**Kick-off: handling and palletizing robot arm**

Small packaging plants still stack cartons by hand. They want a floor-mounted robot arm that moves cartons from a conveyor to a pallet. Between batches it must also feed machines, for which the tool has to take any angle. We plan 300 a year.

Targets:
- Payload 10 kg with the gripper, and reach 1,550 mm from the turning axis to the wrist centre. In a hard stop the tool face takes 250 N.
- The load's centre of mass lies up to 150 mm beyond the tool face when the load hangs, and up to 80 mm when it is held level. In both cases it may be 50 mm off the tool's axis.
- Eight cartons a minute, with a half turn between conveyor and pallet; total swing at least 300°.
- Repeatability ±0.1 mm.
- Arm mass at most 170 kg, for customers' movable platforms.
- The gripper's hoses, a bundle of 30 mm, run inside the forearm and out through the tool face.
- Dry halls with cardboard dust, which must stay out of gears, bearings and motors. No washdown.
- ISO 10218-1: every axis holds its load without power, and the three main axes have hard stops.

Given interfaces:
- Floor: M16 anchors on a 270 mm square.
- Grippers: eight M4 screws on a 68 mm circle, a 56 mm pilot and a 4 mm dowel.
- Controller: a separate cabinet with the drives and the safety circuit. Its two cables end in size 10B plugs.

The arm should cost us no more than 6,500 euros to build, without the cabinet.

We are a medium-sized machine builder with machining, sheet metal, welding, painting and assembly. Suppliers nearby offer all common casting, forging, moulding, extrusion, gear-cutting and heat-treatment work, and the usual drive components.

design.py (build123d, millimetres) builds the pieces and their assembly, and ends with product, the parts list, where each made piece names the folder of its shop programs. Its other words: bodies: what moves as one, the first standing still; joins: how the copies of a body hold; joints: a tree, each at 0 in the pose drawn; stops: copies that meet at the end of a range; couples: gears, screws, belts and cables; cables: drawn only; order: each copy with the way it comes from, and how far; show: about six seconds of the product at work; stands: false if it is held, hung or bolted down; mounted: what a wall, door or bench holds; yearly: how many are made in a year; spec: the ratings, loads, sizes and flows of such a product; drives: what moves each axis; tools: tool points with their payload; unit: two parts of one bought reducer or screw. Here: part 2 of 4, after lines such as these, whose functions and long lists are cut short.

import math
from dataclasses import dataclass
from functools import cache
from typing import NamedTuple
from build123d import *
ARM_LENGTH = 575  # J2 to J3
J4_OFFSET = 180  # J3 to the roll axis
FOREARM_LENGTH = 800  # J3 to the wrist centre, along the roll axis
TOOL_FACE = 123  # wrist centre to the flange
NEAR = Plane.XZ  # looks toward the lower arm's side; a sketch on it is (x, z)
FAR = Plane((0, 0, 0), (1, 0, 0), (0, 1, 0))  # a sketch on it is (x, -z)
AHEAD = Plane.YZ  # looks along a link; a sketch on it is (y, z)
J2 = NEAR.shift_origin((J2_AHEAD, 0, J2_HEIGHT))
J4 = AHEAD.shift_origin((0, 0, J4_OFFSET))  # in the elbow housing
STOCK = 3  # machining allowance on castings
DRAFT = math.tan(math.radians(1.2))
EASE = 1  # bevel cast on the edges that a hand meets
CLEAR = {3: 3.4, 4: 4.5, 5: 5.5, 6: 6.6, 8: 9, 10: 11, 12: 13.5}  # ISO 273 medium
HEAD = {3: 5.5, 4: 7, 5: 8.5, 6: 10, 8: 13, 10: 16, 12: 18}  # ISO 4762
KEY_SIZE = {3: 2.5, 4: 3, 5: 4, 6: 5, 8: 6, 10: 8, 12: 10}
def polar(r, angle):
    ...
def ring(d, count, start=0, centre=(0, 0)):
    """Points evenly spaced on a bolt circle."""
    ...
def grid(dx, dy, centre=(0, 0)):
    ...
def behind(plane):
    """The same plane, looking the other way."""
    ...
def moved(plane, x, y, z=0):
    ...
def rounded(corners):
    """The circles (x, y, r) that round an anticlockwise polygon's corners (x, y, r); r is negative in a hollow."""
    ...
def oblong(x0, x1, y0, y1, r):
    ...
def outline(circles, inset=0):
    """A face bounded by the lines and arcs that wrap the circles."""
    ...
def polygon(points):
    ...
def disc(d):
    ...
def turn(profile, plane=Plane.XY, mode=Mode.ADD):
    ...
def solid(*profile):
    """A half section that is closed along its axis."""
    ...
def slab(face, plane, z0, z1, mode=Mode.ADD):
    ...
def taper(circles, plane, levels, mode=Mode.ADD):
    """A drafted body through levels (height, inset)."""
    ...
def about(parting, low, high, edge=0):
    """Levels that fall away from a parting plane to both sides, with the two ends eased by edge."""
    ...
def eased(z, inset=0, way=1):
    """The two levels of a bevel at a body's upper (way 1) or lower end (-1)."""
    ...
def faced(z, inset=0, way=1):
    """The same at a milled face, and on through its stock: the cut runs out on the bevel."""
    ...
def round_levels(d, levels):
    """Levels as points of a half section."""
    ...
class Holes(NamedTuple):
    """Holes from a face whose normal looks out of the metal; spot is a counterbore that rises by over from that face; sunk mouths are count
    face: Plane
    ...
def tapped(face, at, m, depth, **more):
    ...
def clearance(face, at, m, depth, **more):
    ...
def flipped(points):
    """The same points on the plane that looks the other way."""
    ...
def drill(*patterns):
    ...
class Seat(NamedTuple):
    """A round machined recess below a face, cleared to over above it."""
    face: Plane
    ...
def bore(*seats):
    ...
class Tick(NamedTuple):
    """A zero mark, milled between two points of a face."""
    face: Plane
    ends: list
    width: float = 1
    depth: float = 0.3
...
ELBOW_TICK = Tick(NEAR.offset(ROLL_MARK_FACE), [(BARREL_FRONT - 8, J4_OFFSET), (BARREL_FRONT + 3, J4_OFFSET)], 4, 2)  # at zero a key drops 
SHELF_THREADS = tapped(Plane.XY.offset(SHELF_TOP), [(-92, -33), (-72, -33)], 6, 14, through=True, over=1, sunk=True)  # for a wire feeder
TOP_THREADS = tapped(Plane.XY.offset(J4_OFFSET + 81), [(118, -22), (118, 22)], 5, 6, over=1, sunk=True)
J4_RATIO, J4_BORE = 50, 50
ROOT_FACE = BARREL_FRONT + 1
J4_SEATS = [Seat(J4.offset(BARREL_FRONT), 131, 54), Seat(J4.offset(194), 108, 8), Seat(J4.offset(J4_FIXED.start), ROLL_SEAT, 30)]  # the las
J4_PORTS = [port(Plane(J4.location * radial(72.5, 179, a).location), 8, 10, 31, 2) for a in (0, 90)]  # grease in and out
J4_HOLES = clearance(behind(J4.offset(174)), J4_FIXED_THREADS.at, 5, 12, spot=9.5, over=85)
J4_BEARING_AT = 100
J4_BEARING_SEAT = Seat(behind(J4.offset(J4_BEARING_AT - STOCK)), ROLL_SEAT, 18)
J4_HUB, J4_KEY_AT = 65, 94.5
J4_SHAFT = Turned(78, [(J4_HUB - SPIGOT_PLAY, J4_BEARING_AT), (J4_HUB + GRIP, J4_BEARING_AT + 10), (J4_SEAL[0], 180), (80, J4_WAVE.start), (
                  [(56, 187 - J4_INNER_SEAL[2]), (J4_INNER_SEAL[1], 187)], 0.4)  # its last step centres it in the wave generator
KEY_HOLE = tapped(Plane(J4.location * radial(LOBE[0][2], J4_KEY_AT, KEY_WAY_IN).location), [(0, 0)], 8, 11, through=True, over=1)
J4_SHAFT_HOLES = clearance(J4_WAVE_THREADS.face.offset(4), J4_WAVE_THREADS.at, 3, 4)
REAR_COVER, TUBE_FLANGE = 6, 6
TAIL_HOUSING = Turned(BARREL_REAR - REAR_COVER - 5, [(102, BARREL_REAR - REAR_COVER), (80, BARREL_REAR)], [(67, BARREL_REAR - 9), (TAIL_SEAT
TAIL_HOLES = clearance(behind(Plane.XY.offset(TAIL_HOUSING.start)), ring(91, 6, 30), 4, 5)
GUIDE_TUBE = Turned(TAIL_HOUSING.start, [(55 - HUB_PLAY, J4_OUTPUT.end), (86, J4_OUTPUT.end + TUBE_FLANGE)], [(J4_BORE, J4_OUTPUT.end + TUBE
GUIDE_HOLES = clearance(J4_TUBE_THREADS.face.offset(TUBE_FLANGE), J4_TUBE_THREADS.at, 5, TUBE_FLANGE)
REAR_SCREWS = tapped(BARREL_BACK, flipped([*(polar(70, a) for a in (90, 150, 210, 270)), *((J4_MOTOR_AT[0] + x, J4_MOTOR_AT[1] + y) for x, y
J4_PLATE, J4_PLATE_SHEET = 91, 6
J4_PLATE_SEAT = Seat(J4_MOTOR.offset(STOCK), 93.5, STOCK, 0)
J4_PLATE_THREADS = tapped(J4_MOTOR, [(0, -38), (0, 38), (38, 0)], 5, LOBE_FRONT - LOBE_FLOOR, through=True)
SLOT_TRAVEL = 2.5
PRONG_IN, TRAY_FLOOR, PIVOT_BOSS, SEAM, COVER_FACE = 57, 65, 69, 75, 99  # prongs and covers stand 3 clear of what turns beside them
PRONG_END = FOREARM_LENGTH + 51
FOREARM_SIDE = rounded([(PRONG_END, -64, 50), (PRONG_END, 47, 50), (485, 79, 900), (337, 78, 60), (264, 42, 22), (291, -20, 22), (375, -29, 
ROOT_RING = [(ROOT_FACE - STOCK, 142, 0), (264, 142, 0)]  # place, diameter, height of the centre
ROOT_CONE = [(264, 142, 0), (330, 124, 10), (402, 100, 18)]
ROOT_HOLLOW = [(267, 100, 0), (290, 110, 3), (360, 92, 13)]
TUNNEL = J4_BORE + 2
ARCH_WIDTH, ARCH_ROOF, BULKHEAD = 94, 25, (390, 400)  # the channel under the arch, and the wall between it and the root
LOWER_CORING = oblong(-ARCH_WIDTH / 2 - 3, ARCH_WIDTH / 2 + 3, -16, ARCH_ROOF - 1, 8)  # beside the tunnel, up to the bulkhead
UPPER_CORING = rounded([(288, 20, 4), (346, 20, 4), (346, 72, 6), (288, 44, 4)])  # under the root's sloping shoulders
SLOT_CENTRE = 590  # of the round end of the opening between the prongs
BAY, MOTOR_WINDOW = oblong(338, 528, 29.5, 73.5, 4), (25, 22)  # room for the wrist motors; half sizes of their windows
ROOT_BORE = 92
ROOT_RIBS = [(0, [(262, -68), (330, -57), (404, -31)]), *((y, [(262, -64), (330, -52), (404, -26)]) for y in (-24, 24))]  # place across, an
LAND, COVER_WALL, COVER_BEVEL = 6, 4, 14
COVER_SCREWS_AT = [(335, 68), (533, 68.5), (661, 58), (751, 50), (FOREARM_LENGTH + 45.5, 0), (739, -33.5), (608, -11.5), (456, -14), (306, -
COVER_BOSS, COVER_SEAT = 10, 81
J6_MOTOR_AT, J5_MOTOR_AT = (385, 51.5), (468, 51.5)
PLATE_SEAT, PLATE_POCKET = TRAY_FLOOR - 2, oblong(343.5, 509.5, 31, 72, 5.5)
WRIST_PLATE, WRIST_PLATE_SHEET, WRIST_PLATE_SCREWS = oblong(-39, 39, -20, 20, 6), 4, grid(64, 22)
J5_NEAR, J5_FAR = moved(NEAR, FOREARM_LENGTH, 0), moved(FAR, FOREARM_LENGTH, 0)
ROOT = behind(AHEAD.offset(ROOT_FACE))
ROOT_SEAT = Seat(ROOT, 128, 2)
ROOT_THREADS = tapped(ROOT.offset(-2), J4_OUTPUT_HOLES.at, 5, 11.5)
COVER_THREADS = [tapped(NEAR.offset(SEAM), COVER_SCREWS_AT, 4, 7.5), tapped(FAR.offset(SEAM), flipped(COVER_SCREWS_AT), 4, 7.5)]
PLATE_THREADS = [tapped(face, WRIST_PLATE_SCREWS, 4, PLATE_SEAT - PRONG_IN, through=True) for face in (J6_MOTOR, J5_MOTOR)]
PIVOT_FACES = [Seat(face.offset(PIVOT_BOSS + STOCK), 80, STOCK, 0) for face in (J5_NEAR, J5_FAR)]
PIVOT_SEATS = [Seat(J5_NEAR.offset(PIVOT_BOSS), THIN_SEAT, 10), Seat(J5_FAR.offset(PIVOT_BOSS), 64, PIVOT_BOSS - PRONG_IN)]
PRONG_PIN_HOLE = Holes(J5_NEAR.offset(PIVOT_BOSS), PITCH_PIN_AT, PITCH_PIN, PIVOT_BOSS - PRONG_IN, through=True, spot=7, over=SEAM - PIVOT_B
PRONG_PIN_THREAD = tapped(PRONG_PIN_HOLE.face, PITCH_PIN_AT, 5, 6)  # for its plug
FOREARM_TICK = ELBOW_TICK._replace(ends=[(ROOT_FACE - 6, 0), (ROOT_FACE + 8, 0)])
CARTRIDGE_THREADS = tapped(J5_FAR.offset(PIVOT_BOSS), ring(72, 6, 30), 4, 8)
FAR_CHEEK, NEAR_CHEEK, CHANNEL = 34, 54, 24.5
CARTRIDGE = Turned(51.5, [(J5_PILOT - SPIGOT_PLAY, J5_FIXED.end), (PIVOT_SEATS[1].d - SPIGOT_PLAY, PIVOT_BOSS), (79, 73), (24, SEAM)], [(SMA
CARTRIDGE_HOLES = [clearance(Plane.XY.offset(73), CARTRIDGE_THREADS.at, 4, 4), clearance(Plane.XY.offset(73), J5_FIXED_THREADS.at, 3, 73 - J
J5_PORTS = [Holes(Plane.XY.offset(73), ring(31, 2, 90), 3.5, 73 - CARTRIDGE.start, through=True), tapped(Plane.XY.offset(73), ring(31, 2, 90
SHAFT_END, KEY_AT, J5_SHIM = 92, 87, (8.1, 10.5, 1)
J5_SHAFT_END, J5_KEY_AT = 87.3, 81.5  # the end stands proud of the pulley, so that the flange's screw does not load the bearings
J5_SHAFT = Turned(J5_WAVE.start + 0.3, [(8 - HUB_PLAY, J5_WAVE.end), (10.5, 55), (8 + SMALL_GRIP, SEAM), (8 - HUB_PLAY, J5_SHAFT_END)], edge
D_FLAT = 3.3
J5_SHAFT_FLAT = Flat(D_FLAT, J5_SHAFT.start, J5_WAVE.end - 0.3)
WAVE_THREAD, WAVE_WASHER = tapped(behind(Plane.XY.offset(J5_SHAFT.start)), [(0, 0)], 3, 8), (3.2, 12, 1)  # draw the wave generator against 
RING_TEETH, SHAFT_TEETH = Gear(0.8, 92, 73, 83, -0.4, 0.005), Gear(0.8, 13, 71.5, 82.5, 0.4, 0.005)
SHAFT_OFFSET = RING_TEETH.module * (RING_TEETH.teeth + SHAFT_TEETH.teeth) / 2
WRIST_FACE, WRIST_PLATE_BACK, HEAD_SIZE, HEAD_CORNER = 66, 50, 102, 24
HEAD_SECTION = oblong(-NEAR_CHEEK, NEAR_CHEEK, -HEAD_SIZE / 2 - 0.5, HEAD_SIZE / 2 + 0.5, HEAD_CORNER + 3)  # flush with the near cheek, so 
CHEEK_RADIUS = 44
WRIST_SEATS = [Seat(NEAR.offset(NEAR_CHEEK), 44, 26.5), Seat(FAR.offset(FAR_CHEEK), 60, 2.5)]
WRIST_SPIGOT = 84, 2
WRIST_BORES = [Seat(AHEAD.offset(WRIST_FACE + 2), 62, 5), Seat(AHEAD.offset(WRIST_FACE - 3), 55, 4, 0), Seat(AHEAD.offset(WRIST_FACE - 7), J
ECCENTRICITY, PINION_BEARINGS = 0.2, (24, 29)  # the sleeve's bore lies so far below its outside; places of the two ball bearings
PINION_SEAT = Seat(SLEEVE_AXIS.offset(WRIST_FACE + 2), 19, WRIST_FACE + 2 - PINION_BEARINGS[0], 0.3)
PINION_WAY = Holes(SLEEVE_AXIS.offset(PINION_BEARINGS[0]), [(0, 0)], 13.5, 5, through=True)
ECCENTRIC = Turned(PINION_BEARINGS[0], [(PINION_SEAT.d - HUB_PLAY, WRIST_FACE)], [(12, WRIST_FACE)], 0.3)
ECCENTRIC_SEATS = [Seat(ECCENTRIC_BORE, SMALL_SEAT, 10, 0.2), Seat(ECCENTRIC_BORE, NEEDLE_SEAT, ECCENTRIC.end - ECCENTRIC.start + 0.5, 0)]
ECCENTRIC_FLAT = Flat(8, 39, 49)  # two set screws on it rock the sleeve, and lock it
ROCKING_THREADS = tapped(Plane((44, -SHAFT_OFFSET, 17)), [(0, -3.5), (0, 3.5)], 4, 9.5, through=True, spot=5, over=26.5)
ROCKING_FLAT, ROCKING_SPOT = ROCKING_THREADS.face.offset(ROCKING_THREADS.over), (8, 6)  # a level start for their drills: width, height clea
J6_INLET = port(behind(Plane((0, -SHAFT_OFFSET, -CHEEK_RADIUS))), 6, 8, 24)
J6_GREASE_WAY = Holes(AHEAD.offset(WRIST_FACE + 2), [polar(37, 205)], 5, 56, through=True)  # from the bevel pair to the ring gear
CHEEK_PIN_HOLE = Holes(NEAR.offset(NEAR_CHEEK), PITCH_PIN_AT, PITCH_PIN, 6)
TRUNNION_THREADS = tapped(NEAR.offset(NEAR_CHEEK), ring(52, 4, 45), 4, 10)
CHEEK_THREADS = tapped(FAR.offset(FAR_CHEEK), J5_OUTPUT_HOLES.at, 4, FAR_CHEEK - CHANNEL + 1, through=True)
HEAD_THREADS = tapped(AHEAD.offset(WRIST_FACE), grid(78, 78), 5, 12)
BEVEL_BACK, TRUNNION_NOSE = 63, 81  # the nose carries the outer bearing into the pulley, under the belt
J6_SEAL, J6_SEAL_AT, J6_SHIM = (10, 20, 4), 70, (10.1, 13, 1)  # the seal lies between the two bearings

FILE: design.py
TRUNNION = Turned(NEAR_CHEEK - 2.5, [(44 - SPIGOT_PLAY, NEAR_CHEEK), (60 + GRIP, PIVOT_BOSS), (66, 71), (28, TRUNNION_NOSE)],
                  [(36, 57.5), (INPUT_SEAT, BEVEL_BACK + 6), (18, J6_SEAL_AT), (J6_SEAL[1], TRUNNION_NOSE - 6), (INPUT_SEAT, TRUNNION_NOSE)], 0.3)
TRUNNION_HOLES = clearance(Plane.XY.offset(71), TRUNNION_THREADS.at, 4, 71 - NEAR_CHEEK)
J6_SHAFT = Turned(52, [(8 - HUB_PLAY, BEVEL_BACK), (10 + SMALL_GRIP, TRUNNION_NOSE), (10 - HUB_PLAY, SHAFT_END)], edge=0.3)
J6_SHAFT_FLAT = Flat(D_FLAT, 57.5, 62.5)
PINION_SHAFT = Turned(7, [(8 - HUB_PLAY, PINION_BEARINGS[0]), (8 + SMALL_GRIP, PINION_BEARINGS[1] + 5), (9, SHAFT_TEETH.z0), (SHAFT_TEETH.tip, SHAFT_TEETH.z1)], edge=0.2)
PINION_FLAT = Flat(D_FLAT, 12, 18)
HEAD_FRONT, HEAD_FLANGE = TOOL_FACE - 15, 80
FLANGE_BEARING_AT, CLAMP_GAP = HEAD_FRONT - 12, 0.2  # the seal ring's nose clamps the outer ring, and leaves this gap to the head
WRIST_HEAD = Turned(WRIST_FACE, [(128, HEAD_FLANGE), (HEAD_SIZE, HEAD_FRONT)], [(WRIST_SPIGOT[0], FLANGE_BEARING_AT), (FLANGE_SEAT, HEAD_FRONT)])
J6_OUTLET = tapped(radial(HEAD_SIZE / 2, 89, -90), [(0, 0)], 6, 9.5, through=True)
HEAD_SEAT = HEAD_FLANGE - 5  # the screws' heads lie flush with the flange
HEAD_HOLES = clearance(Plane.XY.offset(HEAD_SEAT), HEAD_THREADS.at, 5, HEAD_SEAT - WRIST_FACE, spot=10, over=HEAD_FRONT - HEAD_SEAT)
PINION_ROOM = Seat(behind(Plane((-SHAFT_OFFSET, 0, WRIST_FACE))), 14, 20, 0)
RING_THREADS = tapped(Plane.XY.offset(HEAD_FRONT), ring(96, 8, 22.5), 3, 7)
SEAL_RING = Turned(FLANGE_BEARING_AT + 10, [(90 - SPIGOT_PLAY, HEAD_FRONT + CLAMP_GAP), (HEAD_SIZE + 2, HEAD_FRONT + 8)], [(83, HEAD_FRONT + 3), (88, HEAD_FRONT + 8)], 0.4)
SEAL_RING_HOLES = clearance(Plane.XY.offset(HEAD_FRONT + 4.5), RING_THREADS.at, 3, 4.5, spot=6.4, over=3.5)
GEAR_PILOT = 54, RING_TEETH.z1 + 3.5  # centres the ring gear
TOOL_FLANGE = Turned(RING_TEETH.z1, [(70 - SPIGOT_PLAY, FLANGE_BEARING_AT), (70 + GRIP, SEAL_RING.start), (78, SEAL_RING.end + 0.5), (86, TOOL_FACE)], [GEAR_PILOT, (J4_BORE, TOOL_FACE - 6), (56, TOOL_FACE)], 0.6)
FLANGE_TICK, RING_TICK = Tick(Plane.XY.offset(TOOL_FACE), [(0, 38.5), (0, 44)]), Tick(Plane.XY.offset(SEAL_RING.end), [(0, 46), (0, 53)])  # in line at J6's zero
TOOL_THREADS = tapped(Plane.XY.offset(TOOL_FACE), ring(68, 8, 22.5), 4, 8)
TOOL_DOWEL = Holes(Plane.XY.offset(TOOL_FACE), [(0, 34)], 4, 6)
GEAR_THREADS = tapped(behind(Plane.XY.offset(TOOL_FLANGE.start)), ring(62, 6), 4, 9)
RING_GEAR = Turned(WRIST_FACE - 6, [(54, RING_TEETH.z0), (RING_TEETH.tip, RING_TEETH.z1), (GEAR_PILOT[0] - SPIGOT_PLAY, GEAR_PILOT[1] - 0.5)], [(J4_BORE, GEAR_PILOT[1] - 0.5)])
RING_GEAR_HOLES = clearance(behind(Plane.XY.offset(RING_TEETH.z0)), GEAR_THREADS.at, 4, RING_TEETH.z1 - RING_TEETH.z0)
CLAMP_RING = Turned(RING_TEETH.z1, [(74, RING_TEETH.z1 + 3), (77, FLANGE_BEARING_AT)], [(70, FLANGE_BEARING_AT)])  # faced to the measured gap, so that the gear clamps flange and bearing alike


# ---------------------------------------------------------------- toothed belts and pulleys
class Pulley(NamedTuple):
    pitch: int  # HTD 3M or 5M
    teeth: int
    z0: float
    z1: float

    @property
    def outside(self):
        return round(self.teeth * self.pitch / math.pi - {3: 0.76, 5: 1.14}[self.pitch], 2)

    @property
    def groove(self):
        """Width and depth of a round-bottomed slot."""
        return {3: (2, 1.25), 5: (3, 2.15)}[self.pitch]


BELT_IN, BELT_OUT = 77.5, 87  # the wrist pulleys' teeth, from the middle plane
WRIST_DRIVER = Pulley(3, 18, BELT_IN - PLATE_SEAT, BELT_OUT - PLATE_SEAT)
J5_DRIVEN, J6_DRIVEN = Pulley(3, 22, BELT_IN, BELT_OUT), Pulley(3, 60, BELT_IN, BELT_OUT)
J4_DRIVER, J4_DRIVEN = Pulley(5, 25, 17, 28), Pulley(5, 52, 17, 28)  # from the lobe's floor, rearward
WRIST_DRIVER_BLANK = Turned(WRIST_MOTOR.shaft[1], [(14, WRIST_DRIVER.z0 - 1), (21, WRIST_DRIVER.z0), (WRIST_DRIVER.outside, WRIST_DRIVER.z1)], [(8, WRIST_DRIVER.z1)], 0.3)
J5_BLANK = Turned(SEAM + J5_SHIM[2], [(J5_DRIVEN.outside + 5, BELT_IN), (J5_DRIVEN.outside, BELT_OUT)], [(8, BELT_OUT)], 0.3)
J6_BLANK = Turned(J5_BLANK.start, [(J6_DRIVEN.outside + 5, BELT_IN), (J6_DRIVEN.outside, BELT_OUT), (22, SHAFT_END)], [(30, TRUNNION_NOSE + J6_SHIM[2]), (10, SHAFT_END)], 0.3)
ROLL_WASHER, WRIST_WASHER = (46, 1.5), (21, 1)
J4_DRIVER_BLANK = Turned(ROLL_MOTOR.shaft[1], [(26, J4_DRIVER.z0 - 1.5), (ROLL_WASHER[0], J4_DRIVER.z0), (J4_DRIVER.outside, J4_DRIVER.z1)], [(14, J4_DRIVER.z1)], 0.3)
J4_DRIVEN_BLANK = Turned(LOBE_FLOOR - J4_BEARING_AT, [(73, 7), (78, J4_DRIVEN.z0 - 1.5), (86, J4_DRIVEN.z0), (J4_DRIVEN.outside, J4_DRIVEN.z1)], [(J4_HUB, J4_DRIVEN.z1)], 0.3)
# Each driven pulley has a key, and retaining compound in its bore; those of J4 and J6 have a set screw on the key.
J4_KEY, J5_KEY, J6_KEY = Key(J4_HUB, 3, 1.8, J4_KEY_AT), Key(8, 2, 1.2, J5_KEY_AT), Key(10, 3, 1.8, KEY_AT)
J4_SET_SCREW = tapped(radial(39, LOBE_FLOOR - J4_KEY_AT), [(0, 0)], 4, 7, through=True)
J6_SET_SCREW = tapped(radial(J6_BLANK.outside[-1][0] / 2, 89.5), [(0, 0)], 3, 6.5, through=True)
# The long wrist belts run between two flanges on both of their pulleys; the outer flanges are screwed on after the belt.
J5_FLANGE, J6_FLANGE = 25, 61
J5_FLANGE_THREAD, J6_FLANGE_THREADS = tapped(Plane.XY.offset(J5_SHAFT_END), [(0, 0)], 3, 6), tapped(Plane.XY.offset(BELT_OUT), ring(42, 3, 60), 3, 6)

# ---------------------------------------------------------------- harness brackets
class Angle(NamedTuple):
    """A bent sheet: the foot lies on z = 0 round its two holes, and the leg stands on the +y side."""
    sheet: float
    width: float
    foot: float
    height: float
    eye: float = 0  # diameter; it lies half the width below the top
    pitch: float = 24

    @property
    def holes(self):
        return [(-self.pitch / 2, 0), (self.pitch / 2, 0)]

    @property
    def clearance(self):
        return clearance(Plane.XY.offset(self.sheet), self.holes, 5, self.sheet)

    @property
    def eye_face(self):
        return moved(behind(NEAR), 0, self.width / 2 - self.height, self.foot / 2)


BRACKET_SHEET = 3
BRACKET, BASE_BRACKET = Angle(BRACKET_SHEET, 44, 26, 54, 36), Angle(BRACKET_SHEET, 58, 26, 66, GLAND_HOLE)
ELBOW_BRACKET = Plane((-93, 22, 26), (0, 0, -1), (0, 1, 0))
TURRET_BRACKET_THREADS, ELBOW_BRACKET_THREADS = (tapped(face, BRACKET.holes, 5, 9) for face in (TURRET_BRACKET, ELBOW_BRACKET))
BASE_BRACKET_AT = Plane((14, 0, PAD_HEIGHT), (0, -1, 0), (0, 0, 1))  # on the floor plate
BASE_BRACKET_THREADS = tapped(Plane.XY.offset(BRACKET_SHEET), BASE_BRACKET.holes, 5, BRACKET_SHEET, through=True)
TONGUE_SCREWS = GUIDE_HOLES.at[1:3]  # the two upper screws of the guide tube hold the tongue that the wrist cables are tied to
TONGUE = Angle(2, 38, 14, 34, pitch=math.dist(*TONGUE_SCREWS))
TONGUE_AT = Plane((0, TONGUE_SCREWS[0][1], GUIDE_TUBE.end), (-1, 0, 0), (0, 0, 1))
TIES_AT, TIE, TIE_SLOTS = (17, 27), (3.6, 1), 18  # up the tongue; width and thickness; across
# The cables' places in the bundle, across it: those to the wrist, to the elbow and to the turret's own motors
WRIST_LANES, ELBOW_LANES, TURRET_LANES = ring(9.8, 4, 45), ring(20.4, 4), ring(27.2, 4, 45)
MAIN_CABLE, POWER_CABLE, THIN_CABLE = 9, 7, 6
BUNDLE = dict(zip(WRIST_LANES + ELBOW_LANES + TURRET_LANES, [THIN_CABLE] * 4 + [THIN_CABLE, POWER_CABLE] * 2 + [MAIN_CABLE, THIN_CABLE, THIN_CABLE, MAIN_CABLE]))


# ================================================================ castings
@cache
def base_skin():
    with BuildPart() as base:
        taper(oblong(-FOOT / 2, FOOT / 2, -FOOT / 2, FOOT / 2, FOOT_CORNER), Plane.XY, [(PAD_HEIGHT - 2, 0), (FOOT_TOP - 3, 0.4), (FOOT_TOP - 1, 1.3), (FOOT_TOP, 3.5)])
        for x, y in grid(FOOT - PAD, FOOT - PAD):
            taper(oblong(x - PAD / 2, x + PAD / 2, y - PAD / 2, y + PAD / 2, FOOT_CORNER), Plane.XY, [*faced(0, 0.3, -1), (PAD_HEIGHT - 2, 0)])
        taper(BASE_PLAN, Plane.XY, [(FOOT_TOP, -7), (FOOT_TOP + 2, -2.5), (FOOT_TOP + 8, 0.6), (BASE_TOP - 4, BASE_TAPER), *faced(BASE_TOP, BASE_TAPER + 0.8)])
        # connector box, with its drip hood and the pad of the rear zero plate
        side = rounded([(BOX_FACE, BOX_LOW, 3), (-120, BOX_LOW - 8, 3), (-110, BOX_HIGH + 18, 3), (BOX_FACE, BOX_HIGH, 3)])
        taper(side, NEAR, [(-BOX_WIDTH / 2, 1.5), (1.5 - BOX_WIDTH / 2, 0), (BOX_WIDTH / 2 - 1.5, 0), (BOX_WIDTH / 2, 1.5)])
        taper(PANEL, REAR, [(0, EASE), (STOCK, 2 * EASE)])  # stock on the gasket's face
        taper(HOOD, Plane.XY, [*eased(HOOD_LOW, way=-1), *eased(HOOD_HIGH)])
        taper(REAR_PAD, Plane.XY, [(BOX_HIGH, 0), *eased(REAR_PAD_TOP)])
        # front lug for the J1 stop
        taper(FRONT_LUG, Plane.XY, [*eased(LUG_LOW, way=-1), *faced(BASE_TOP, 0.5)])
        slab(polygon([(120, LUG_LOW - 30), (150, LUG_LOW), (120, LUG_LOW)]), NEAR, -50, 50)
        turn(solid((STOP_BOSS - 5, STOP_PIN.start - 8), (STOP_BOSS, STOP_PIN.start - 5), (STOP_BOSS, LUG_LOW), *round_levels(STOP_BOSS, faced(BASE_TOP, 0.5))), Plane((STOP_AHEAD, 0, 0)))
    return base.part


@cache
def base_room():
    with BuildPart() as room:
        taper(BASE_PLAN, Plane.XY, [(-30, BASE_WALL + 3), (PAD_HEIGHT - 2, BASE_WALL), (FOOT_TOP + 8, BASE_WALL + 0.6), (DECK - 8, BASE_WALL + BASE_TAPER - 2), (DECK - 2, BASE_WALL + BASE_TAPER + 1), (DECK, BASE_WALL + BASE_TAPER + 7)])
        slab(outline(BOX_WINDOW), REAR, -70, 10)
        slab(outline(BOX_HOLLOW), NEAR, -58, 58)
        turn(solid((TUBE_BORE.d - 2 * STOCK, DECK - 5), (TUBE_BORE.d - 2 * STOCK, BASE_TOP + 5), (TUBE_BORE.d - 2 * STOCK - 2, BASE_TOP + 25)))
    return room.part


def mark_threads(face):
    return tapped(face, MARK_HOLES, 3, 6)


@cache
def make_base():
    with BuildPart() as base:
        add(base_skin())
        add(base_room(), mode=Mode.SUBTRACT)
        skim(Plane.XY.offset(BASE_TOP), behind(Plane.XY))
        slab(outline(PANEL), REAR, 0, STOCK, Mode.SUBTRACT)
        # the underside is relieved between the four pads
        slab(outline(oblong(-FOOT, FOOT, PAD - FOOT / 2, FOOT / 2 - PAD, 1)), Plane.XY, 0, PAD_HEIGHT, Mode.SUBTRACT)
        slab(outline(oblong(PAD - FOOT / 2, FOOT / 2 - PAD, -FOOT, FOOT, 1)), Plane.XY, 0, PAD_HEIGHT, Mode.SUBTRACT)
        slab(outline(FLOOR_PLATE, -2), Plane.XY, 0, PAD_HEIGHT, Mode.SUBTRACT)
        bore(CARRIER_SEAT, J1_SUMP, TUBE_BORE, TUBE_SEAT, TUBE_GLAND, STOP_SOCKET)
        drill(ANCHORS, BASE_DOWELS, FIXING_HOLES, LIFTING_THREADS, EARTH_THREAD, DECK_HOLES, TUBE_SCREWS, FLOOR_SCREWS, PANEL_SCREWS, STOP_PIN_THREAD, J1_SUMP_WAY, J1_DRAIN_WAY, J1_DRAIN,
              *map(mark_threads, BASE_MARKS))
    return base.part


@cache
def turret_skin():
    underside = eased(PLATFORM_LOW - EASE, way=-1)
    with BuildPart() as turret:
        turn(solid((SKIRT - 5, SKIRT_LOW), (SKIRT - 2, SKIRT_LOW + 2), (SKIRT + 1, PLATFORM_LOW - 4), (SKIRT + 7, PLATFORM_LOW - EASE), *round_levels(PLATFORM, underside), (PLATFORM - 1.5, PLATFORM_TOP - 2),
                   (PLATFORM - 6, PLATFORM_TOP), (TROUGH[1] + 6, PLATFORM_TOP), (TROUGH[1], TROUGH[2]), (TROUGH[0], TROUGH[2]), (TROUGH[0] - 6, PLATFORM_TOP),
                   (COLLAR + 6, PLATFORM_TOP), (COLLAR, PLATFORM_TOP + 3), *round_levels(COLLAR - 0.6, faced(COLLAR_TOP))))
        taper(J1_PAD, Plane.XY, [*underside, *faced(J1_PAD_TOP, 1)])
        turn(solid((60, 250), (74, 258), (76, PLATFORM_LOW + 1)), Plane((*J1_MOTOR_AT, 0)))  # round the pinion
        turn(solid((EARTH_BOSS + 1, -2), (EARTH_BOSS, 2)), moved(TURRET_EARTH.face, *TURRET_EARTH.at[0]))
        taper(REAR_TAB, Plane.XY, [*underside, (TAB_TOP - 2, 0.4), (TAB_TOP, 2)])
        taper(POST, Plane.XY, [(TROUGH[2] - 1, -1), *faced(POST_TOP)])
        taper(LEDGE, Plane.XY, [*eased(LEDGE_LOW, 0.3, -1), (PLATFORM_LOW, 0), (PLATFORM_LOW + 1.5, 1.5)])
        taper(STOP_DOG, Plane.XY, [*eased(DOG_LOW, way=-1), (PLATFORM_LOW, -1.2), (PLATFORM_LOW + 2, -1)])
        # lugs under the platform, and the pad for the maker's plate
        for angle, reach, drop in ((-73, 141, 24), (216, 146, 42)):
            taper(oblong(112, reach, -15, 15, 4), Plane.XY.rotated((0, 0, angle)), [*eased(PLATFORM_LOW - drop, 2, -1), (PLATFORM_LOW, 0), (PLATFORM_LOW + 2, 0.5)])
        taper(oblong(112, 129, -30, 30, 3), Plane.XY.rotated((0, 0, -30)), [*eased(SKIRT_LOW + 14, 0.8, -1), (PLATFORM_LOW, -0.6)])
        taper(oblong(116, SKIRT_MARK.origin.X, *(SKIRT_MARK.origin.Y + y for y in (-12, 12)), 1), Plane.XY, [(SKIRT_LOW + 1, 0), (SKIRT_LOW + 13, 0), (PLATFORM_LOW, -1.2)])
        # seats of the J2 buffers
        back, forward = J2_BUFFER_SEATS
        turn(solid((J2_BUFFER[0] + 5, TROUGH[2] - 1 - back.origin.Z), *round_levels(J2_BUFFER[0] + 4, eased(0))), back)
        taper(CHIN, NEAR.offset(-forward.origin.Y), [*eased(-22, way=-1), *eased(22)])
        slab(disc(J2_BUFFER[0] + 3), forward, 0, J2_BUFFER[1], Mode.SUBTRACT)
        # shoulder housing
        turn(solid(*round_levels(J2_BOSS[0][0], faced(CASE_SEAT))[::-1], *J2_BOSS[1:]), J2)
        taper(J2_BLOCK, J2, [*faced(J2_PAD, way=-1), *eased(10)])
        taper(J2_BRACKET, J2, [(-28, 2), (-26, 0), (46, 0), (48, 2)])
        taper(oblong(-14, 14, -8, 8, 2), J2_MARK, [(-16, 0), *eased(0)])
        turn(solid((J2_BOSS[0][0] + 5, CASE_SEAT + STOCK), (J2_BOSS[0][0] + 5, 130)), J2, Mode.SUBTRACT)
    return turret.part


@cache
def turret_room():
    with BuildPart() as room:
        turn(solid((226, SKIRT_LOW - 25), (228, SKIRT_LOW), (228, 244 - STOCK), (176, 244 - STOCK), (176, 252), (187, 254), (187, 266), (193, 270), (222, 270), (228, 273), (228, 285), (222, 288), (166, 290), (72, 290), (72, 297), (52, 297), (52, COLLAR_TOP + 5), (50, COLLAR_TOP + 25)))
        turn(solid((58, -25), (60, -5), (58, 47), (30, 54)), J1_MOTOR)
        slab(outline(J2_POCKET), J2, -32, 28)
        turn(solid((134, CASE_SEAT + 12), (134, 42), (145, 40), (145, 13), (128, 6), (116, 2), (116, J2_PAD + 10), (112, J2_PAD + 6), (104, J2_PAD + 6), (104, J2_PAD - 12)), J2)
    return room.part


@cache
def make_turret():
    with BuildPart() as turret:
        add(turret_skin())
        add(turret_room(), mode=Mode.SUBTRACT)
        slab(outline(J1_PAD, -1), Plane.XY, J1_PAD_TOP, J1_PAD_TOP + STOCK, Mode.SUBTRACT)
        slab(outline(POST, -2), Plane.XY, POST_TOP, POST_TOP + STOCK, Mode.SUBTRACT)
        slab(disc(COLLAR + 2), Plane.XY, COLLAR_TOP, COLLAR_TOP + STOCK, Mode.SUBTRACT)
        slab(disc(J2_BOSS[0][0] + 2), J2, CASE_SEAT, CASE_SEAT + STOCK, Mode.SUBTRACT)
        slab(outline(J2_BLOCK, -1), J2, J2_PAD - STOCK, J2_PAD, Mode.SUBTRACT)
        bore(*TURRET_SEATS, J1_MOTOR_SEAT, J2_SEAT, J2_MOTOR_SEAT)
        drill(TURRET_CASE_THREADS, J1_MOTOR_THREADS, J2_CASE_THREADS, J2_MOTOR_THREADS, J1_PORTS, J2_PORTS, POST_THREADS, TURRET_BRACKET_THREADS, TURRET_EARTH, GLAND_THREADS, *J2_BUFFER_THREADS,
              mark_threads(J2_MARK), mark_threads(SKIRT_MARK))
    return turret.part

def arm_section(level, stations=ARM_STATIONS, end=ARM_LENGTH):
    """One outline of the lower arm, on a plane that falls toward the elbow."""
    at_j2, at_j3, tip, widest, half, halves, radius = level
    side = [*((widest - (widest - tip) * c, half * s) for c, s in (polar(1, a) for a in (0, 22.5, 45, 67.5, 90))), *zip(stations, halves),
            *((end + x, y) for x, y in (polar(radius, a) for a in (90, 67.5, 45, 22.5, 0)))]
    points = [(x, y, at_j2 + (at_j3 - at_j2) * x / ARM_LENGTH) for x, y in side + flipped(side[-2:0:-1])]
    steps = [3, 3, 3, 3, 9, 7, 9, 9, 9, 6.5, 6.5, 2.4, 2.4, 2.4, 2.4]
    steps += steps[::-1]
    return Face(Wire([Edge.make_spline(points, periodic=True, parameters=[sum(steps[:k]) for k in range(len(steps) + 1)])]))


@cache
def arm_skin():
    with BuildPart() as arm:
        loft([arm_section(level) for level in ARM_LEVELS])
        loft([arm_section(level) for level in (*ARM_BACK, ARM_LEVELS[0])])
        for x, d in zip((0, ARM_LENGTH), ARM_HUBS):
            turn(solid((d - 1, HUB_FACE - STOCK), (d, HUB_FACE + 4)), Plane((x, 0, 0)))
        taper(ARM_MARK_BLOCK, ARM_MARK, about(ARM_PARTING, HUB_FACE + 4, ARM_MARK_TOP, EASE))
        turn(solid((DOG_BOSS - 1, STOCK + DOG_SUNK), (DOG_BOSS, -14), (DOG_BOSS - 0.5, -20), (DOG_BOSS - 10, -25)), moved(DOG_THREAD.face, *DOG_THREAD.at[0]))
    return arm.part


def arm_hollow():
    with BuildPart() as room:
        loft([arm_section(level, HOLLOW_STATIONS, HOLLOW_END) for level in ARM_HOLLOW])
    return room.part


def arm_recesses():
    with BuildPart() as room:
        for recess, floor in ((SHOULDER_RECESS, SHOULDER_FLOOR), (ELBOW_RECESS, ELBOW_FLOOR)):
            taper(recess, Plane.XY, [(floor, 2), (floor + 2, 0), (215, -3)])
    return room.part


def arm_windows():
    with BuildPart() as room:
        for x, y in ARM_WINDOWS:
            turn(solid((ARM_WINDOW - 2, 55), (ARM_WINDOW, 75), (ARM_WINDOW + 1, ARM_PARTING)), Plane((x, y, 0)))
    return room.part


@cache
def make_lower_arm():
    with BuildPart() as arm:
        add(arm_skin())
        for room in (arm_hollow(), arm_recesses(), arm_windows()):
            add(room, mode=Mode.SUBTRACT)
        skim(ARM_INSIDE)
        bore(*ARM_SEATS)
        drill(SHOULDER_HOLES, ELBOW_HOLES, SHOULDER_PORT, ELBOW_PORT, GUARD_HOLES, *ARM_CLAMP_THREADS, FIXTURE_HOLES, *ARM_NOTCHES, *NOTCH_CORES, ARM_MARK_HOLE, ARM_EARTH, SHOULDER_MARK_THREADS, DOG_THREAD)
    return arm.part


def elbow_neck():
    with BuildPart(mode=Mode.PRIVATE) as neck:
        slab(outline(NECK), J4, BARREL_REAR + 4, BARREL_FRONT - 5)
        slab(outline(NECK_SCOOP), NEAR, WEB - 3, 80, Mode.SUBTRACT)
        slab(disc(2 * ARCH_RADIUS + 4), moved(NEAR, *ARCH_CENTRE), -80, 80, Mode.SUBTRACT)
    return neck.part


def motor_lobe():
    with BuildPart(mode=Mode.PRIVATE) as lobe:
        slab(outline(LOBE), J4, BARREL_REAR, LOBE_FRONT)
        chamfer(lobe.faces().filter_by(Axis.X).edges(), EASE)
        slab(outline(LOBE, EASE), J4, BARREL_REAR - STOCK, BARREL_REAR)
    return lobe.part


@cache
def elbow_skin():
    with BuildPart() as elbow:
        turn(solid(*round_levels(BARREL[0][0], faced(BARREL_REAR, way=-1)), *BARREL[1:-1], *round_levels(BARREL[-1][0], faced(BARREL_FRONT))), J4)
        taper(WEB_SIDE, NEAR, about(0, -WEB, WEB, 1.5))
        slab(outline(LOBE, -3), J4, 40, BARREL_REAR - STOCK, Mode.SUBTRACT)  # saddle under the rear cover
        add(elbow_neck())
        wing = [(WING_ROOT, WEB - 3, 0), *((WING_TIP, *level) for level in eased(WING_EDGE))]
        loft([FAR.offset(y) * outline([(x, -z, r) for x, z, r in side[::-1]], inset) for side, y, inset in wing], ruled=True)
        turn(solid(*ELBOW_HUB), NEAR)
        taper(SIDE_POCKET, NEAR, [(WEB - 14, 2), (WEB - 12, 0.5), (WEB + 1, -0.5)], Mode.SUBTRACT)
        for x, z in BUFFER_THREADS.at:
            loft([moved(NEAR, f * x, f * z, y) * disc(26) for f, y in ((0.64, 2), (0.98, CASE_SEAT - BUFFER_THREADS.drilled), (1, CASE_SEAT + STOCK))], ruled=True)
        turn(solid((STOP_PAD + 1, 30), *round_levels(STOP_PAD, faced(STOP_THREAD.face.origin.dot(NEAR.z_dir)))), moved(NEAR, *STOP_THREAD.at[0]))
        taper(SHELF, NEAR, about(0, -22, 45, 1.5))
        taper(SHELF_STEP, NEAR, about(0, -WEB, 6, 1.5))
        taper(SHELF_LUG, NEAR, about(0, -22, 6, 1))
        taper(TOP_PAD, NEAR, about(0, -34, 34, 1))
        add(motor_lobe())
        taper(oblong(BARREL_FRONT - 14, BARREL_FRONT - 1, *(J4_OFFSET + z for z in ROLL_MARK_SPAN), 2), NEAR, [(66, 0), *eased(ROLL_MARK_FACE, 0.5)])  # zero block of J4
    return elbow.part


@cache
def arch_room():
    """The pocket between the two ribs of the arch."""
    with BuildPart() as room:
        slab(disc(2 * (ARCH_RADIUS + ARCH_DEPTH)), moved(NEAR, *ARCH_CENTRE), RIB - WEB, WEB - RIB)
        slab(outline(oblong(60, 232, -4, 102, 3)), NEAR, -WEB, WEB, Mode.INTERSECT)
        slab(polygon([(70, -10), (96, -10), (104, 36), (70, 36)]), NEAR, -RIB / 2, RIB / 2, Mode.SUBTRACT)
    return room.part


@cache
def elbow_room():
    with BuildPart() as room:
        turn(solid((130, BARREL_REAR - 12), (130, J4_BEARING_AT - STOCK), (79, J4_BEARING_AT - STOCK), (79, 114), (124, 114), (132, 118), (130, 168), (124, 172), (104, 172), (102, 157), (79, 157),
                   (79, 189), (102, 189), (102, 197), (125, 197), (125, BARREL_FRONT + 12)), J4)
        slab(outline(LOBE, LOBE_WALL + 0.2), J4, BARREL_REAR - 12, J4_BEARING_AT - STOCK)
        slab(disc(2 * (LOBE[1][2] - LOBE_WALL)), J4_MOTOR, STOCK, LOBE_FLOOR - BARREL_REAR)
        slab(outline(oblong(-33, 33, -33, 33, 5)), J4_MOTOR, -20, STOCK + 1)
        turn(solid((100, CASE_SEAT + 12), (100, 42), (110, 40), (110, 12), (100, 7), (64, 5), (64, ELBOW_HUB[0][1]), (120, ELBOW_HUB[0][1]), (120, -WEB - 8)), NEAR)
        taper(WEB_HOLLOW, NEAR, [(-WEB - 10, -EASE), (-WEB, -EASE), (EASE - WEB, 0), (13, 0), (16, 3)])
    return room.part


@cache
def make_elbow_housing():
    with BuildPart() as elbow:
        add(elbow_skin())
        add(elbow_room(), mode=Mode.SUBTRACT)
        add(arch_room(), mode=Mode.SUBTRACT)
        skim(J4.offset(BARREL_FRONT))
        slab(outline(LOBE, -2), J4, BARREL_REAR - STOCK, BARREL_REAR, Mode.SUBTRACT)
        slab(disc(BUFFER_FACE), NEAR, CASE_SEAT, CASE_SEAT + STOCK, Mode.SUBTRACT)
        slab(disc(STOP_PAD + 2), moved(STOP_THREAD.face, *STOP_THREAD.at[0]), 0, STOCK, Mode.SUBTRACT)
        bore(J3_SEAT, J3_MOTOR_FACE, J3_MOTOR_SEAT, *J4_SEATS, J4_BEARING_SEAT, J4_PLATE_SEAT)
        drill(J3_CASE_THREADS, J3_MOTOR_THREADS, J4_HOLES, J4_PLATE_THREADS, REAR_SCREWS, KEY_HOLE, STOP_THREAD, BUFFER_THREADS, SHELF_THREADS, TOP_THREADS, ELBOW_BRACKET_THREADS,
              ELBOW_MARK_HOLE, *J3_OUTLET, *J4_PORTS[0], *J4_PORTS[1])
        engrave(ELBOW_TICK)
    return elbow.part


def rounds(rows):
    """Circles across the roll axis."""
    return [moved(AHEAD, 0, z, x) * disc(d) for x, d, z in rows]


def tray(face, side):
    """The room for a belt in one prong, round the bosses of the cover's screws."""
    circles = FOREARM_SIDE if side > 0 else [(x, -y, r) for x, y, r in FOREARM_SIDE[::-1]]
    with BuildPart(mode=Mode.PRIVATE) as room:
        taper(circles, face, [(TRAY_FLOOR, LAND + 0.5), (SEAM + STOCK + 1, LAND)])
        for x, z in COVER_SCREWS_AT:
            turn(solid((COVER_BOSS + 1, TRAY_FLOOR), (COVER_BOSS, SEAM + STOCK + 1)), moved(face, x, z * side), Mode.SUBTRACT)
        turn(solid((96, TRAY_FLOOR), (95, PIVOT_BOSS + 2)), moved(face, FOREARM_LENGTH, 0), Mode.SUBTRACT)
    return room.part


@cache
def forearm_skin():
    with BuildPart() as forearm:
        taper(FOREARM_SIDE, NEAR, [(z, inset - SEAM * DRAFT) for z, inset in about(0, -SEAM - 2, SEAM + 2)])
        loft(rounds(ROOT_RING))
        loft(rounds(ROOT_CONE), ruled=True)
        taper(oblong(ROOT_FACE + 1, 263, *ROLL_MARK_SPAN, 2), NEAR, [(64, 0), (ROLL_MARK_FACE + 1, 0.5)])  # zero block of J4
        for y, edge in ROOT_RIBS:
            slab(polygon([*edge, (edge[-1][0], -20), (edge[0][0], -20)]), NEAR, y - 2.5, y + 2.5)
        add(tray(NEAR, 1), mode=Mode.SUBTRACT)
        add(tray(FAR, -1), mode=Mode.SUBTRACT)
    return forearm.part


@cache
def forearm_room():
    with BuildPart() as room:
        # the opening between the prongs, with its upper edges bevelled
        slab(outline([(SLOT_CENTRE, 0, PRONG_IN), (PRONG_END + 10, 0, PRONG_IN)]), Plane.XY, -80, 95)
        slope = Plane((SLOT_CENTRE - 6, 0, 70), (0, 1, 0), (1, 0, -0.087))
        slab(polygon([(-PRONG_IN + 1, -11), (PRONG_IN - 1, -11), (PRONG_IN + 12, 4), (-PRONG_IN - 12, 4)]), slope, 0, 154)
        # the way of the process cable: through the root, and on under the arch
        slab(disc(ROOT_BORE), AHEAD, ROOT_FACE - 12, ROOT_HOLLOW[0][0] + 1)
        loft(rounds(ROOT_HOLLOW), ruled=True)
        slab(disc(TUNNEL), AHEAD, 300, 420)
        slab(outline(oblong(-ARCH_WIDTH / 2, ARCH_WIDTH / 2, -70, ARCH_ROOF, 14)), AHEAD, BULKHEAD[1], SLOT_CENTRE)
        # the root's corners are cored out to an even wall
        slab(outline(LOWER_CORING), AHEAD, 320, BULKHEAD[0])
        taper(UPPER_CORING, NEAR, about(0, -52, 52, 2))
        slab(outline(BAY), NEAR, -PRONG_IN, PRONG_IN)
        for x, z in (J6_MOTOR_AT, J5_MOTOR_AT):
            slab(outline(rounded([(*corner, 3) for corner in grid(*(2 * half for half in MOTOR_WINDOW), (x, z))])), NEAR, -SEAM - 4, SEAM + 4)
        slab(disc(72), J5_NEAR, 0, SEAM + 4)
        slab(disc(PIVOT_SEATS[1].d - 2 * STOCK), J5_FAR, 0, SEAM + 4)
    return room.part


@cache
def make_forearm():
    with BuildPart() as forearm:
        add(forearm_skin())
        add(forearm_room(), mode=Mode.SUBTRACT)
        skim(ROOT, NEAR.offset(SEAM), FAR.offset(SEAM))
        slab(outline(PLATE_POCKET), NEAR, PLATE_SEAT, SEAM, Mode.SUBTRACT)
        slab(outline(PLATE_POCKET), NEAR, -SEAM, -PLATE_SEAT, Mode.SUBTRACT)
        bore(ROOT_SEAT, *PIVOT_FACES, *PIVOT_SEATS)
        drill(ROOT_THREADS, *COVER_THREADS, *PLATE_THREADS, CARTRIDGE_THREADS, PRONG_PIN_HOLE, PRONG_PIN_THREAD)
        engrave(FOREARM_TICK)
    return forearm.part


COVER_HOLES = clearance(Plane.XY.offset(COVER_SEAT), COVER_SCREWS_AT, 4, COVER_SEAT - SEAM, spot=7.5, over=COVER_FACE - COVER_SEAT)


def cover_skin():
    with BuildPart() as cover:
        taper(FOREARM_SIDE, Plane.XY, [(SEAM - 2, 0), (SEAM + 4, 0.4), (COVER_FACE - 10, 6.5), (COVER_FACE, COVER_BEVEL)])
    return cover.part


def cover_room():
    with BuildPart() as room:
        taper(FOREARM_SIDE, Plane.XY, [(SEAM - 2, LAND), (SEAM + 6, LAND + 0.5), (COVER_FACE - 12, 10.5), (COVER_FACE - COVER_WALL, COVER_BEVEL + 2)])
        for x, z in COVER_SCREWS_AT:
            turn(solid((COVER_BOSS, SEAM - 3), (COVER_BOSS + 1.5, COVER_FACE)), Plane((x, z, 0)), Mode.SUBTRACT)
    return room.part


@cache
def make_near_cover():
    with BuildPart() as cover:
        add(cover_skin())
        add(cover_room(), mode=Mode.SUBTRACT)
        skim(behind(Plane.XY.offset(SEAM)))
        drill(COVER_HOLES)
    return cover.part


@cache
def make_far_cover():
    with BuildPart() as cover:
        mirror(make_near_cover(), Plane.XZ)
    return cover.part


@cache
def wrist_casting():
    half, front = HEAD_SIZE / 2, WRIST_FACE + WRIST_SPIGOT[1] + 2
    plan = rounded([(-50, -NEAR_CHEEK - STOCK, 3), (front + 1, -NEAR_CHEEK - STOCK, 3), (front + 1, half + 1, 3), (WRIST_PLATE_BACK - 2, half + 1, 3), (WRIST_PLATE_BACK - 2, FAR_CHEEK + STOCK, 3), (-50, FAR_CHEEK + STOCK, 3),
                    (-50, CHANNEL, 3), (WRIST_PLATE_BACK - 1, CHANNEL, 8), (WRIST_PLATE_BACK - 1, -CHANNEL, 8), (-50, -CHANNEL, 3)])
    with BuildPart() as wrist:
        taper(plan, Plane.XY, about(0, -half - 2, half + 2))
        side = rounded([(-CHEEK_RADIUS, -CHEEK_RADIUS, 43), (38, -CHEEK_RADIUS, 20), (54, -half, 10), (80, -half, 3), (80, half, 3), (54, half, 10), (38, CHEEK_RADIUS, 20), (-CHEEK_RADIUS, CHEEK_RADIUS, 43)])
        slab(outline(side), NEAR, -60, 60, Mode.INTERSECT)
        slab(outline(oblong(-NEAR_CHEEK - STOCK - 1, half + 2, -half - 0.5, half + 0.5, HEAD_CORNER + 3)), AHEAD, -60, 80, Mode.INTERSECT)
    return wrist.part


@cache
def make_wrist_body():
    with BuildPart() as wrist:
        add(wrist_casting())
        skim(NEAR.offset(NEAR_CHEEK), AHEAD.offset(WRIST_FACE))
        slab(disc(WRIST_SPIGOT[0] - SLIP_PLAY), AHEAD, WRIST_FACE, WRIST_FACE + WRIST_SPIGOT[1])
        slab(polygon(grid(120, 120, (WRIST_PLATE_BACK - 60, 0))), FAR, FAR_CHEEK, 60, Mode.SUBTRACT)
        slab(outline([(x, y, ROCKING_SPOT[0] / 2) for x, y in ROCKING_THREADS.at]), ROCKING_FLAT, 0, ROCKING_SPOT[1], Mode.SUBTRACT)
        bore(*WRIST_SEATS, *WRIST_BORES, PINION_SEAT)
        drill(PINION_WAY, TRUNNION_THREADS, CHEEK_THREADS, HEAD_THREADS, ROCKING_THREADS, *J6_INLET, J6_GREASE_WAY, CHEEK_PIN_HOLE)
    return wrist.part


# ================================================================ turned pieces
def turned_piece(blank, holes=(), flats=(), teeth=None, key=None, seats=(), ticks=()):
    with BuildPart() as piece:
        turn(blank.profile())
        if teeth:
            cut_teeth(teeth)
        if key:
            slab(key.plan(), key.floor, 0, key.width, Mode.SUBTRACT)
        bore(*seats)
        mill_flats(*flats)
        drill(*holes)
        engrave(*ticks)
    return piece.part


def make_cable_tube():
    return turned_piece(CABLE_TUBE, [TUBE_HOLES])


def make_centre_gear():
    return turned_piece(CENTRE_GEAR, [CENTRE_HOLES], teeth=CENTRE_TEETH)


def keyway(key, blank):
    """key: the shaft, the key's width, and how far it rises."""
    shaft, width, rise = key
    slab(key_section(shaft, width, rise + KEY_GAP), Plane.XY, blank.start, blank.end, Mode.SUBTRACT)


def make_j1_pinion():
    with BuildPart() as pinion:
        turn(J1_PINION.profile())
        cut_teeth(PINION_CUT)
        keyway(MAIN_MOTOR.keyed, J1_PINION)
    return pinion.part


def make_j1_stop_pin():
    return turned_piece(STOP_PIN)


def make_j3_dog():
    return turned_piece(ARM_DOG)


def make_hub_cap():
    return turned_piece(HUB_CAP)


def make_elbow_stop():
    return turned_piece(ELBOW_STOP)


@cache
def make_small_buffer():
    return turned_piece(SMALL_BUFFER)


def make_j4_input_shaft():
    return turned_piece(J4_SHAFT, [J4_SHAFT_HOLES], key=J4_KEY)


def make_guide_tube():
    return turned_piece(GUIDE_TUBE, [GUIDE_HOLES])


def make_tail_housing():
    return turned_piece(TAIL_HOUSING, [TAIL_HOLES])


def make_j5_cartridge():
    return turned_piece(CARTRIDGE, CARTRIDGE_HOLES + J5_PORTS)


def make_j5_input_shaft():
    return turned_piece(J5_SHAFT, [WAVE_THREAD, J5_FLANGE_THREAD], [J5_SHAFT_FLAT], key=J5_KEY)


def make_trunnion():
    return turned_piece(TRUNNION, [TRUNNION_HOLES])


def make_j6_input_shaft():
    return turned_piece(J6_SHAFT, flats=[J6_SHAFT_FLAT], key=J6_KEY)


def make_pinion_shaft():
    return turned_piece(PINION_SHAFT, flats=[PINION_FLAT], teeth=SHAFT_TEETH)


def make_eccentric_sleeve():
    return turned_piece(ECCENTRIC, flats=[ECCENTRIC_FLAT], seats=ECCENTRIC_SEATS)


def make_ring_gear():
    return turned_piece(RING_GEAR, [RING_GEAR_HOLES], teeth=RING_TEETH)

def make_clamp_ring():
    return turned_piece(CLAMP_RING)


def make_seal_ring():
    return turned_piece(SEAL_RING, [SEAL_RING_HOLES], ticks=[RING_TICK])


def make_tool_flange():
    return turned_piece(TOOL_FLANGE, [TOOL_THREADS, TOOL_DOWEL, GEAR_THREADS], ticks=[FLANGE_TICK])


def make_wrist_head():
    with BuildPart() as head:
        turn(WRIST_HEAD.profile())
        slab(outline(HEAD_SECTION), Plane.XY, WRIST_FACE, HEAD_FRONT, Mode.INTERSECT)
        bore(PINION_ROOM)
        drill(HEAD_HOLES, RING_THREADS, J6_OUTLET)
    return head.part


def pulley(blank, teeth, key=None, holes=()):
    width, depth = teeth.groove
    groove = outline([(teeth.outside / 2 - depth + width / 2, 0, width / 2), (teeth.outside / 2 + width, 0, width / 2)])
    with BuildPart() as wheel:
        turn(blank.profile())
        with BuildSketch(Plane.XY.offset(teeth.z0)):
            with PolarLocations(0, teeth.teeth):
                add(groove)
        extrude(amount=teeth.z1 - teeth.z0 + 1, mode=Mode.SUBTRACT)
        if key:
            keyway(key, blank)
        drill(*holes)
    return wheel.part


@cache
def make_wrist_motor_pulley():
    return pulley(WRIST_DRIVER_BLANK, WRIST_DRIVER, WRIST_MOTOR.keyed)


def make_j5_pulley():
    return pulley(J5_BLANK, J5_DRIVEN, J5_KEY.keyed)


def make_j6_pulley():
    return pulley(J6_BLANK, J6_DRIVEN, J6_KEY.keyed, [J6_SET_SCREW, J6_FLANGE_THREADS])


def make_j4_motor_pulley():
    return pulley(J4_DRIVER_BLANK, J4_DRIVER, ROLL_MOTOR.keyed)


def make_j4_pulley():
    return pulley(J4_DRIVEN_BLANK, J4_DRIVEN, J4_KEY.keyed, [J4_SET_SCREW])


CLAMP_HOLES = clearance(Plane.XY.offset(HOSE_CLAMP[2]), POST_THREADS.at, 6, HOSE_CLAMP[2])
HOSE_GROOVE = 20, 8  # width, depth


def make_hose_clamp():
    width, length, height = HOSE_CLAMP
    with BuildPart() as clamp:
        with BuildSketch():
            RectangleRounded(width, length, 4)
        extrude(amount=height)
        Box(width, HOSE_GROOVE[0], 2 * HOSE_GROOVE[1], mode=Mode.SUBTRACT)
        drill(CLAMP_HOLES)
    return clamp.part


# ================================================================ sheet pieces
def sheet_piece(face, thickness, holes=(), slots=(), windows=(), threads=()):
    """holes: (points, diameter); slots: (points, width), for belt tension along x; windows: faces."""
    with BuildPart() as piece:
        with BuildSketch():
            add(face)
            for points, d in holes:
                with Locations(*points):
                    Circle(d / 2, mode=Mode.SUBTRACT)
            for points, width in slots:
                with Locations(*points):
                    SlotCenterToCenter(SLOT_TRAVEL, width, mode=Mode.SUBTRACT)
            for window in windows:
                add(window, mode=Mode.SUBTRACT)
        extrude(amount=thickness)
        drill(*threads)
    return piece.part


PLUG_THREADS = tapped(Plane.XY.offset(PANEL_SHEET), PLUG_HOLES, 4, PANEL_SHEET, through=True)
STANDOFF_THREADS = tapped(Plane.XY.offset(PANEL_SHEET), [(x + BOARD_AT[0], y + BOARD_AT[1]) for x, y in BOARD_HOLES], 3, PANEL_SHEET, through=True)
J4_MOTOR_THREADS = tapped(Plane.XY.offset(J4_PLATE_SHEET), ROLL_MOTOR.bolts, ROLL_MOTOR.screw, J4_PLATE_SHEET, through=True)
TAIL_THREADS = tapped(Plane.XY.offset(REAR_COVER), TAIL_HOLES.at, 4, REAR_COVER, through=True)
FLOOR_BRACKET_HOLES = clearance(UNDER_FOOT.offset(SHEET), flipped([tuple(BASE_BRACKET_AT.from_local_coords(p))[:2] for p in BASE_BRACKET.holes]), 5, SHEET)
WRIST_MOTOR_THREADS = tapped(Plane.XY.offset(WRIST_PLATE_SHEET), ring(46, 4, 45), WRIST_MOTOR.screw, WRIST_PLATE_SHEET, through=True)


def make_floor_plate():
    return sheet_piece(outline(FLOOR_PLATE), SHEET, [(FLOOR_SCREWS.at + FLOOR_BRACKET_HOLES.at, CLEAR[5]), FLOOR_DRAIN])


def make_gland_plate():
    return sheet_piece(disc(GLAND_PLATE), BRACKET_SHEET, [(GLAND_THREADS.at, CLEAR[3]), ([(0, 0)], GLAND_HOLE)])


def make_connector_plate():
    return sheet_piece(outline(PANEL), PANEL_SHEET, [(PANEL_SCREWS.at, CLEAR[4])], windows=[outline(oblong(x - 17.5, x + 17.5, y - 32.5, y + 32.5, 2)) for x, y in PLUGS_AT], threads=[PLUG_THREADS, STANDOFF_THREADS])


def make_panel_gasket():
    return sheet_piece(outline(PANEL), GASKET, [(PANEL_SCREWS.at, CLEAR[4])], windows=[outline(BOX_WINDOW)])


def make_rear_cover():
    return sheet_piece(outline([(x, -y, r) for x, y, r in LOBE]), REAR_COVER, [(REAR_SCREWS.at, CLEAR[4]), ([(0, 0)], TAIL_HOUSING.outside[1][0] + 0.4)], threads=[TAIL_THREADS])


def make_j4_motor_plate():
    return sheet_piece(disc(J4_PLATE), J4_PLATE_SHEET, [([(0, 0)], ROLL_MOTOR.pilot + 0.2)], [(J4_PLATE_THREADS.at, CLEAR[5])], threads=[J4_MOTOR_THREADS])


@cache
def make_wrist_motor_plate():
    return sheet_piece(outline(WRIST_PLATE), WRIST_PLATE_SHEET, [([(0, 0)], WRIST_MOTOR.pilot + 0.2)], [(WRIST_PLATE_SCREWS, CLEAR[4])], threads=[WRIST_MOTOR_THREADS])


def make_pinion_washer():
    return sheet_piece(disc(PINION_WASHER[0]), PINION_WASHER[1], [([(0, 0)], CLEAR[MAIN_MOTOR.end_screw])])


def make_j4_pulley_flange():
    return sheet_piece(disc(ROLL_WASHER[0]), ROLL_WASHER[1], [([(0, 0)], CLEAR[ROLL_MOTOR.end_screw])])


@cache
def make_wrist_pulley_flange():
    return sheet_piece(disc(WRIST_WASHER[0]), WRIST_WASHER[1], [([(0, 0)], CLEAR[WRIST_MOTOR.end_screw])])


def make_j5_pulley_flange():
    return sheet_piece(disc(J5_FLANGE), WRIST_WASHER[1], [(J5_FLANGE_THREAD.at, CLEAR[3])])


def make_j6_pulley_flange():
    return sheet_piece(disc(J6_FLANGE), WRIST_WASHER[1], [(J6_FLANGE_THREADS.at, CLEAR[3]), ([(0, 0)], J6_BLANK.outside[-1][0] + 0.4)])


def ticked_plate(reach):
    """It reaches so far to -y from its holes, and has its tick at that end."""
    with BuildPart() as plate:
        add(sheet_piece(outline(oblong(-MARK[0] / 2, MARK[0] / 2, -reach, MARK[1] / 2, 1)), SHEET, [(MARK_HOLES, CLEAR[3])]))
        slab(polygon(grid(*MARK_TICK, (0, MARK[1] / 2 - reach))), Plane.XY, SHEET - 0.3, SHEET, Mode.SUBTRACT)
    return plate.part


@cache
def make_zero_plate():
    return ticked_plate(MARK[1] / 2)


def make_j2_pointer():
    return ticked_plate(POINTER_REACH)


def angle_piece(angle, threads=None, slots=()):
    """slots: faces on the leg, as (x, z)."""
    inner, sheet = angle.foot / 2, angle.sheet
    with BuildPart() as bracket:
        with BuildSketch(AHEAD) as side:
            Polygon((-inner, 0), (inner + sheet, 0), (inner + sheet, angle.height), (inner, angle.height), (inner, sheet), (-inner, sheet), align=None)
            fillet(side.vertices().sort_by_distance((inner + sheet, 0))[0], 2 * sheet)
            fillet(side.vertices().sort_by_distance((inner, sheet))[0], sheet)
        extrude(amount=angle.width / 2, both=True)
        if angle.eye:
            slab(disc(angle.eye), angle.eye_face, 0, sheet, Mode.SUBTRACT)
        for slot in slots:
            slab(slot, NEAR, -inner - sheet, -inner, Mode.SUBTRACT)
        drill(threads or angle.clearance)
    return bracket.part


@cache
def make_harness_bracket():
    return angle_piece(BRACKET)


def make_base_bracket():
    return angle_piece(BASE_BRACKET, BASE_BRACKET_THREADS)


def tie_slots():
    return [outline([(x, z + end * TIE[0] / 2, 1.25) for end in (-1, 1)]) for x in (-TIE_SLOTS / 2, TIE_SLOTS / 2) for z in TIES_AT]


def make_cable_tongue():
    return angle_piece(TONGUE, slots=tie_slots())


def make_battery_board():
    return sheet_piece(polygon(grid(*BOARD_SIZE)), BOARD_THICKNESS, [(BOARD_HOLES, 3.2), (CELL_PEGS, 2.64)])


# ================================================================ bought parts
def hexagon(flats):
    return polygon(ring(flats / math.cos(math.radians(30)), 6))


@cache
def cap_screw(m, length):
    with BuildPart() as screw:
        turn(solid((0.77 * m, -length), (m, 0.12 * m - length), (m, 0), (HEAD[m], 0), (HEAD[m], 0.9 * m), (0.9 * HEAD[m], m)))
        slab(hexagon(KEY_SIZE[m]), Plane.XY, 0.45 * m, m, Mode.SUBTRACT)
    return screw.part


@cache
def button_screw(m, length):
    with BuildPart() as screw:
        turn(solid((0.77 * m, -length), (m, 0.12 * m - length), (m, 0), (1.9 * m, 0), (1.9 * m, 0.08 * m), (1.72 * m, 0.22 * m), (0.78 * m, 0.55 * m)))
        slab(hexagon(0.6 * m), Plane.XY, 0.15 * m, m, Mode.SUBTRACT)
    return screw.part


@cache
def set_screw(m, length):
    with BuildPart() as screw:
        turn(solid((0.77 * m, -length), (m, 0.12 * m - length), (m, 0)))
        slab(hexagon(m / 2), Plane.XY, -0.39 * min(length, 1.3 * m), 0, Mode.SUBTRACT)
    return screw.part


@cache
def sleeve(inside, outside, width):
    with BuildPart() as part:
        turn(Turned(0, [(outside, width)], [(inside, width)], 0.2).profile())
    return part.part


class Bearing(NamedTuple):
    name: str
    inside: float
    outside: float
    width: float
    race: float  # where the two rings meet
    grams: int

    def inner(self):
        return sleeve(self.inside, self.race - 0.2, self.width)

    def outer(self):
        return sleeve(self.race + 0.2, self.outside, self.width)
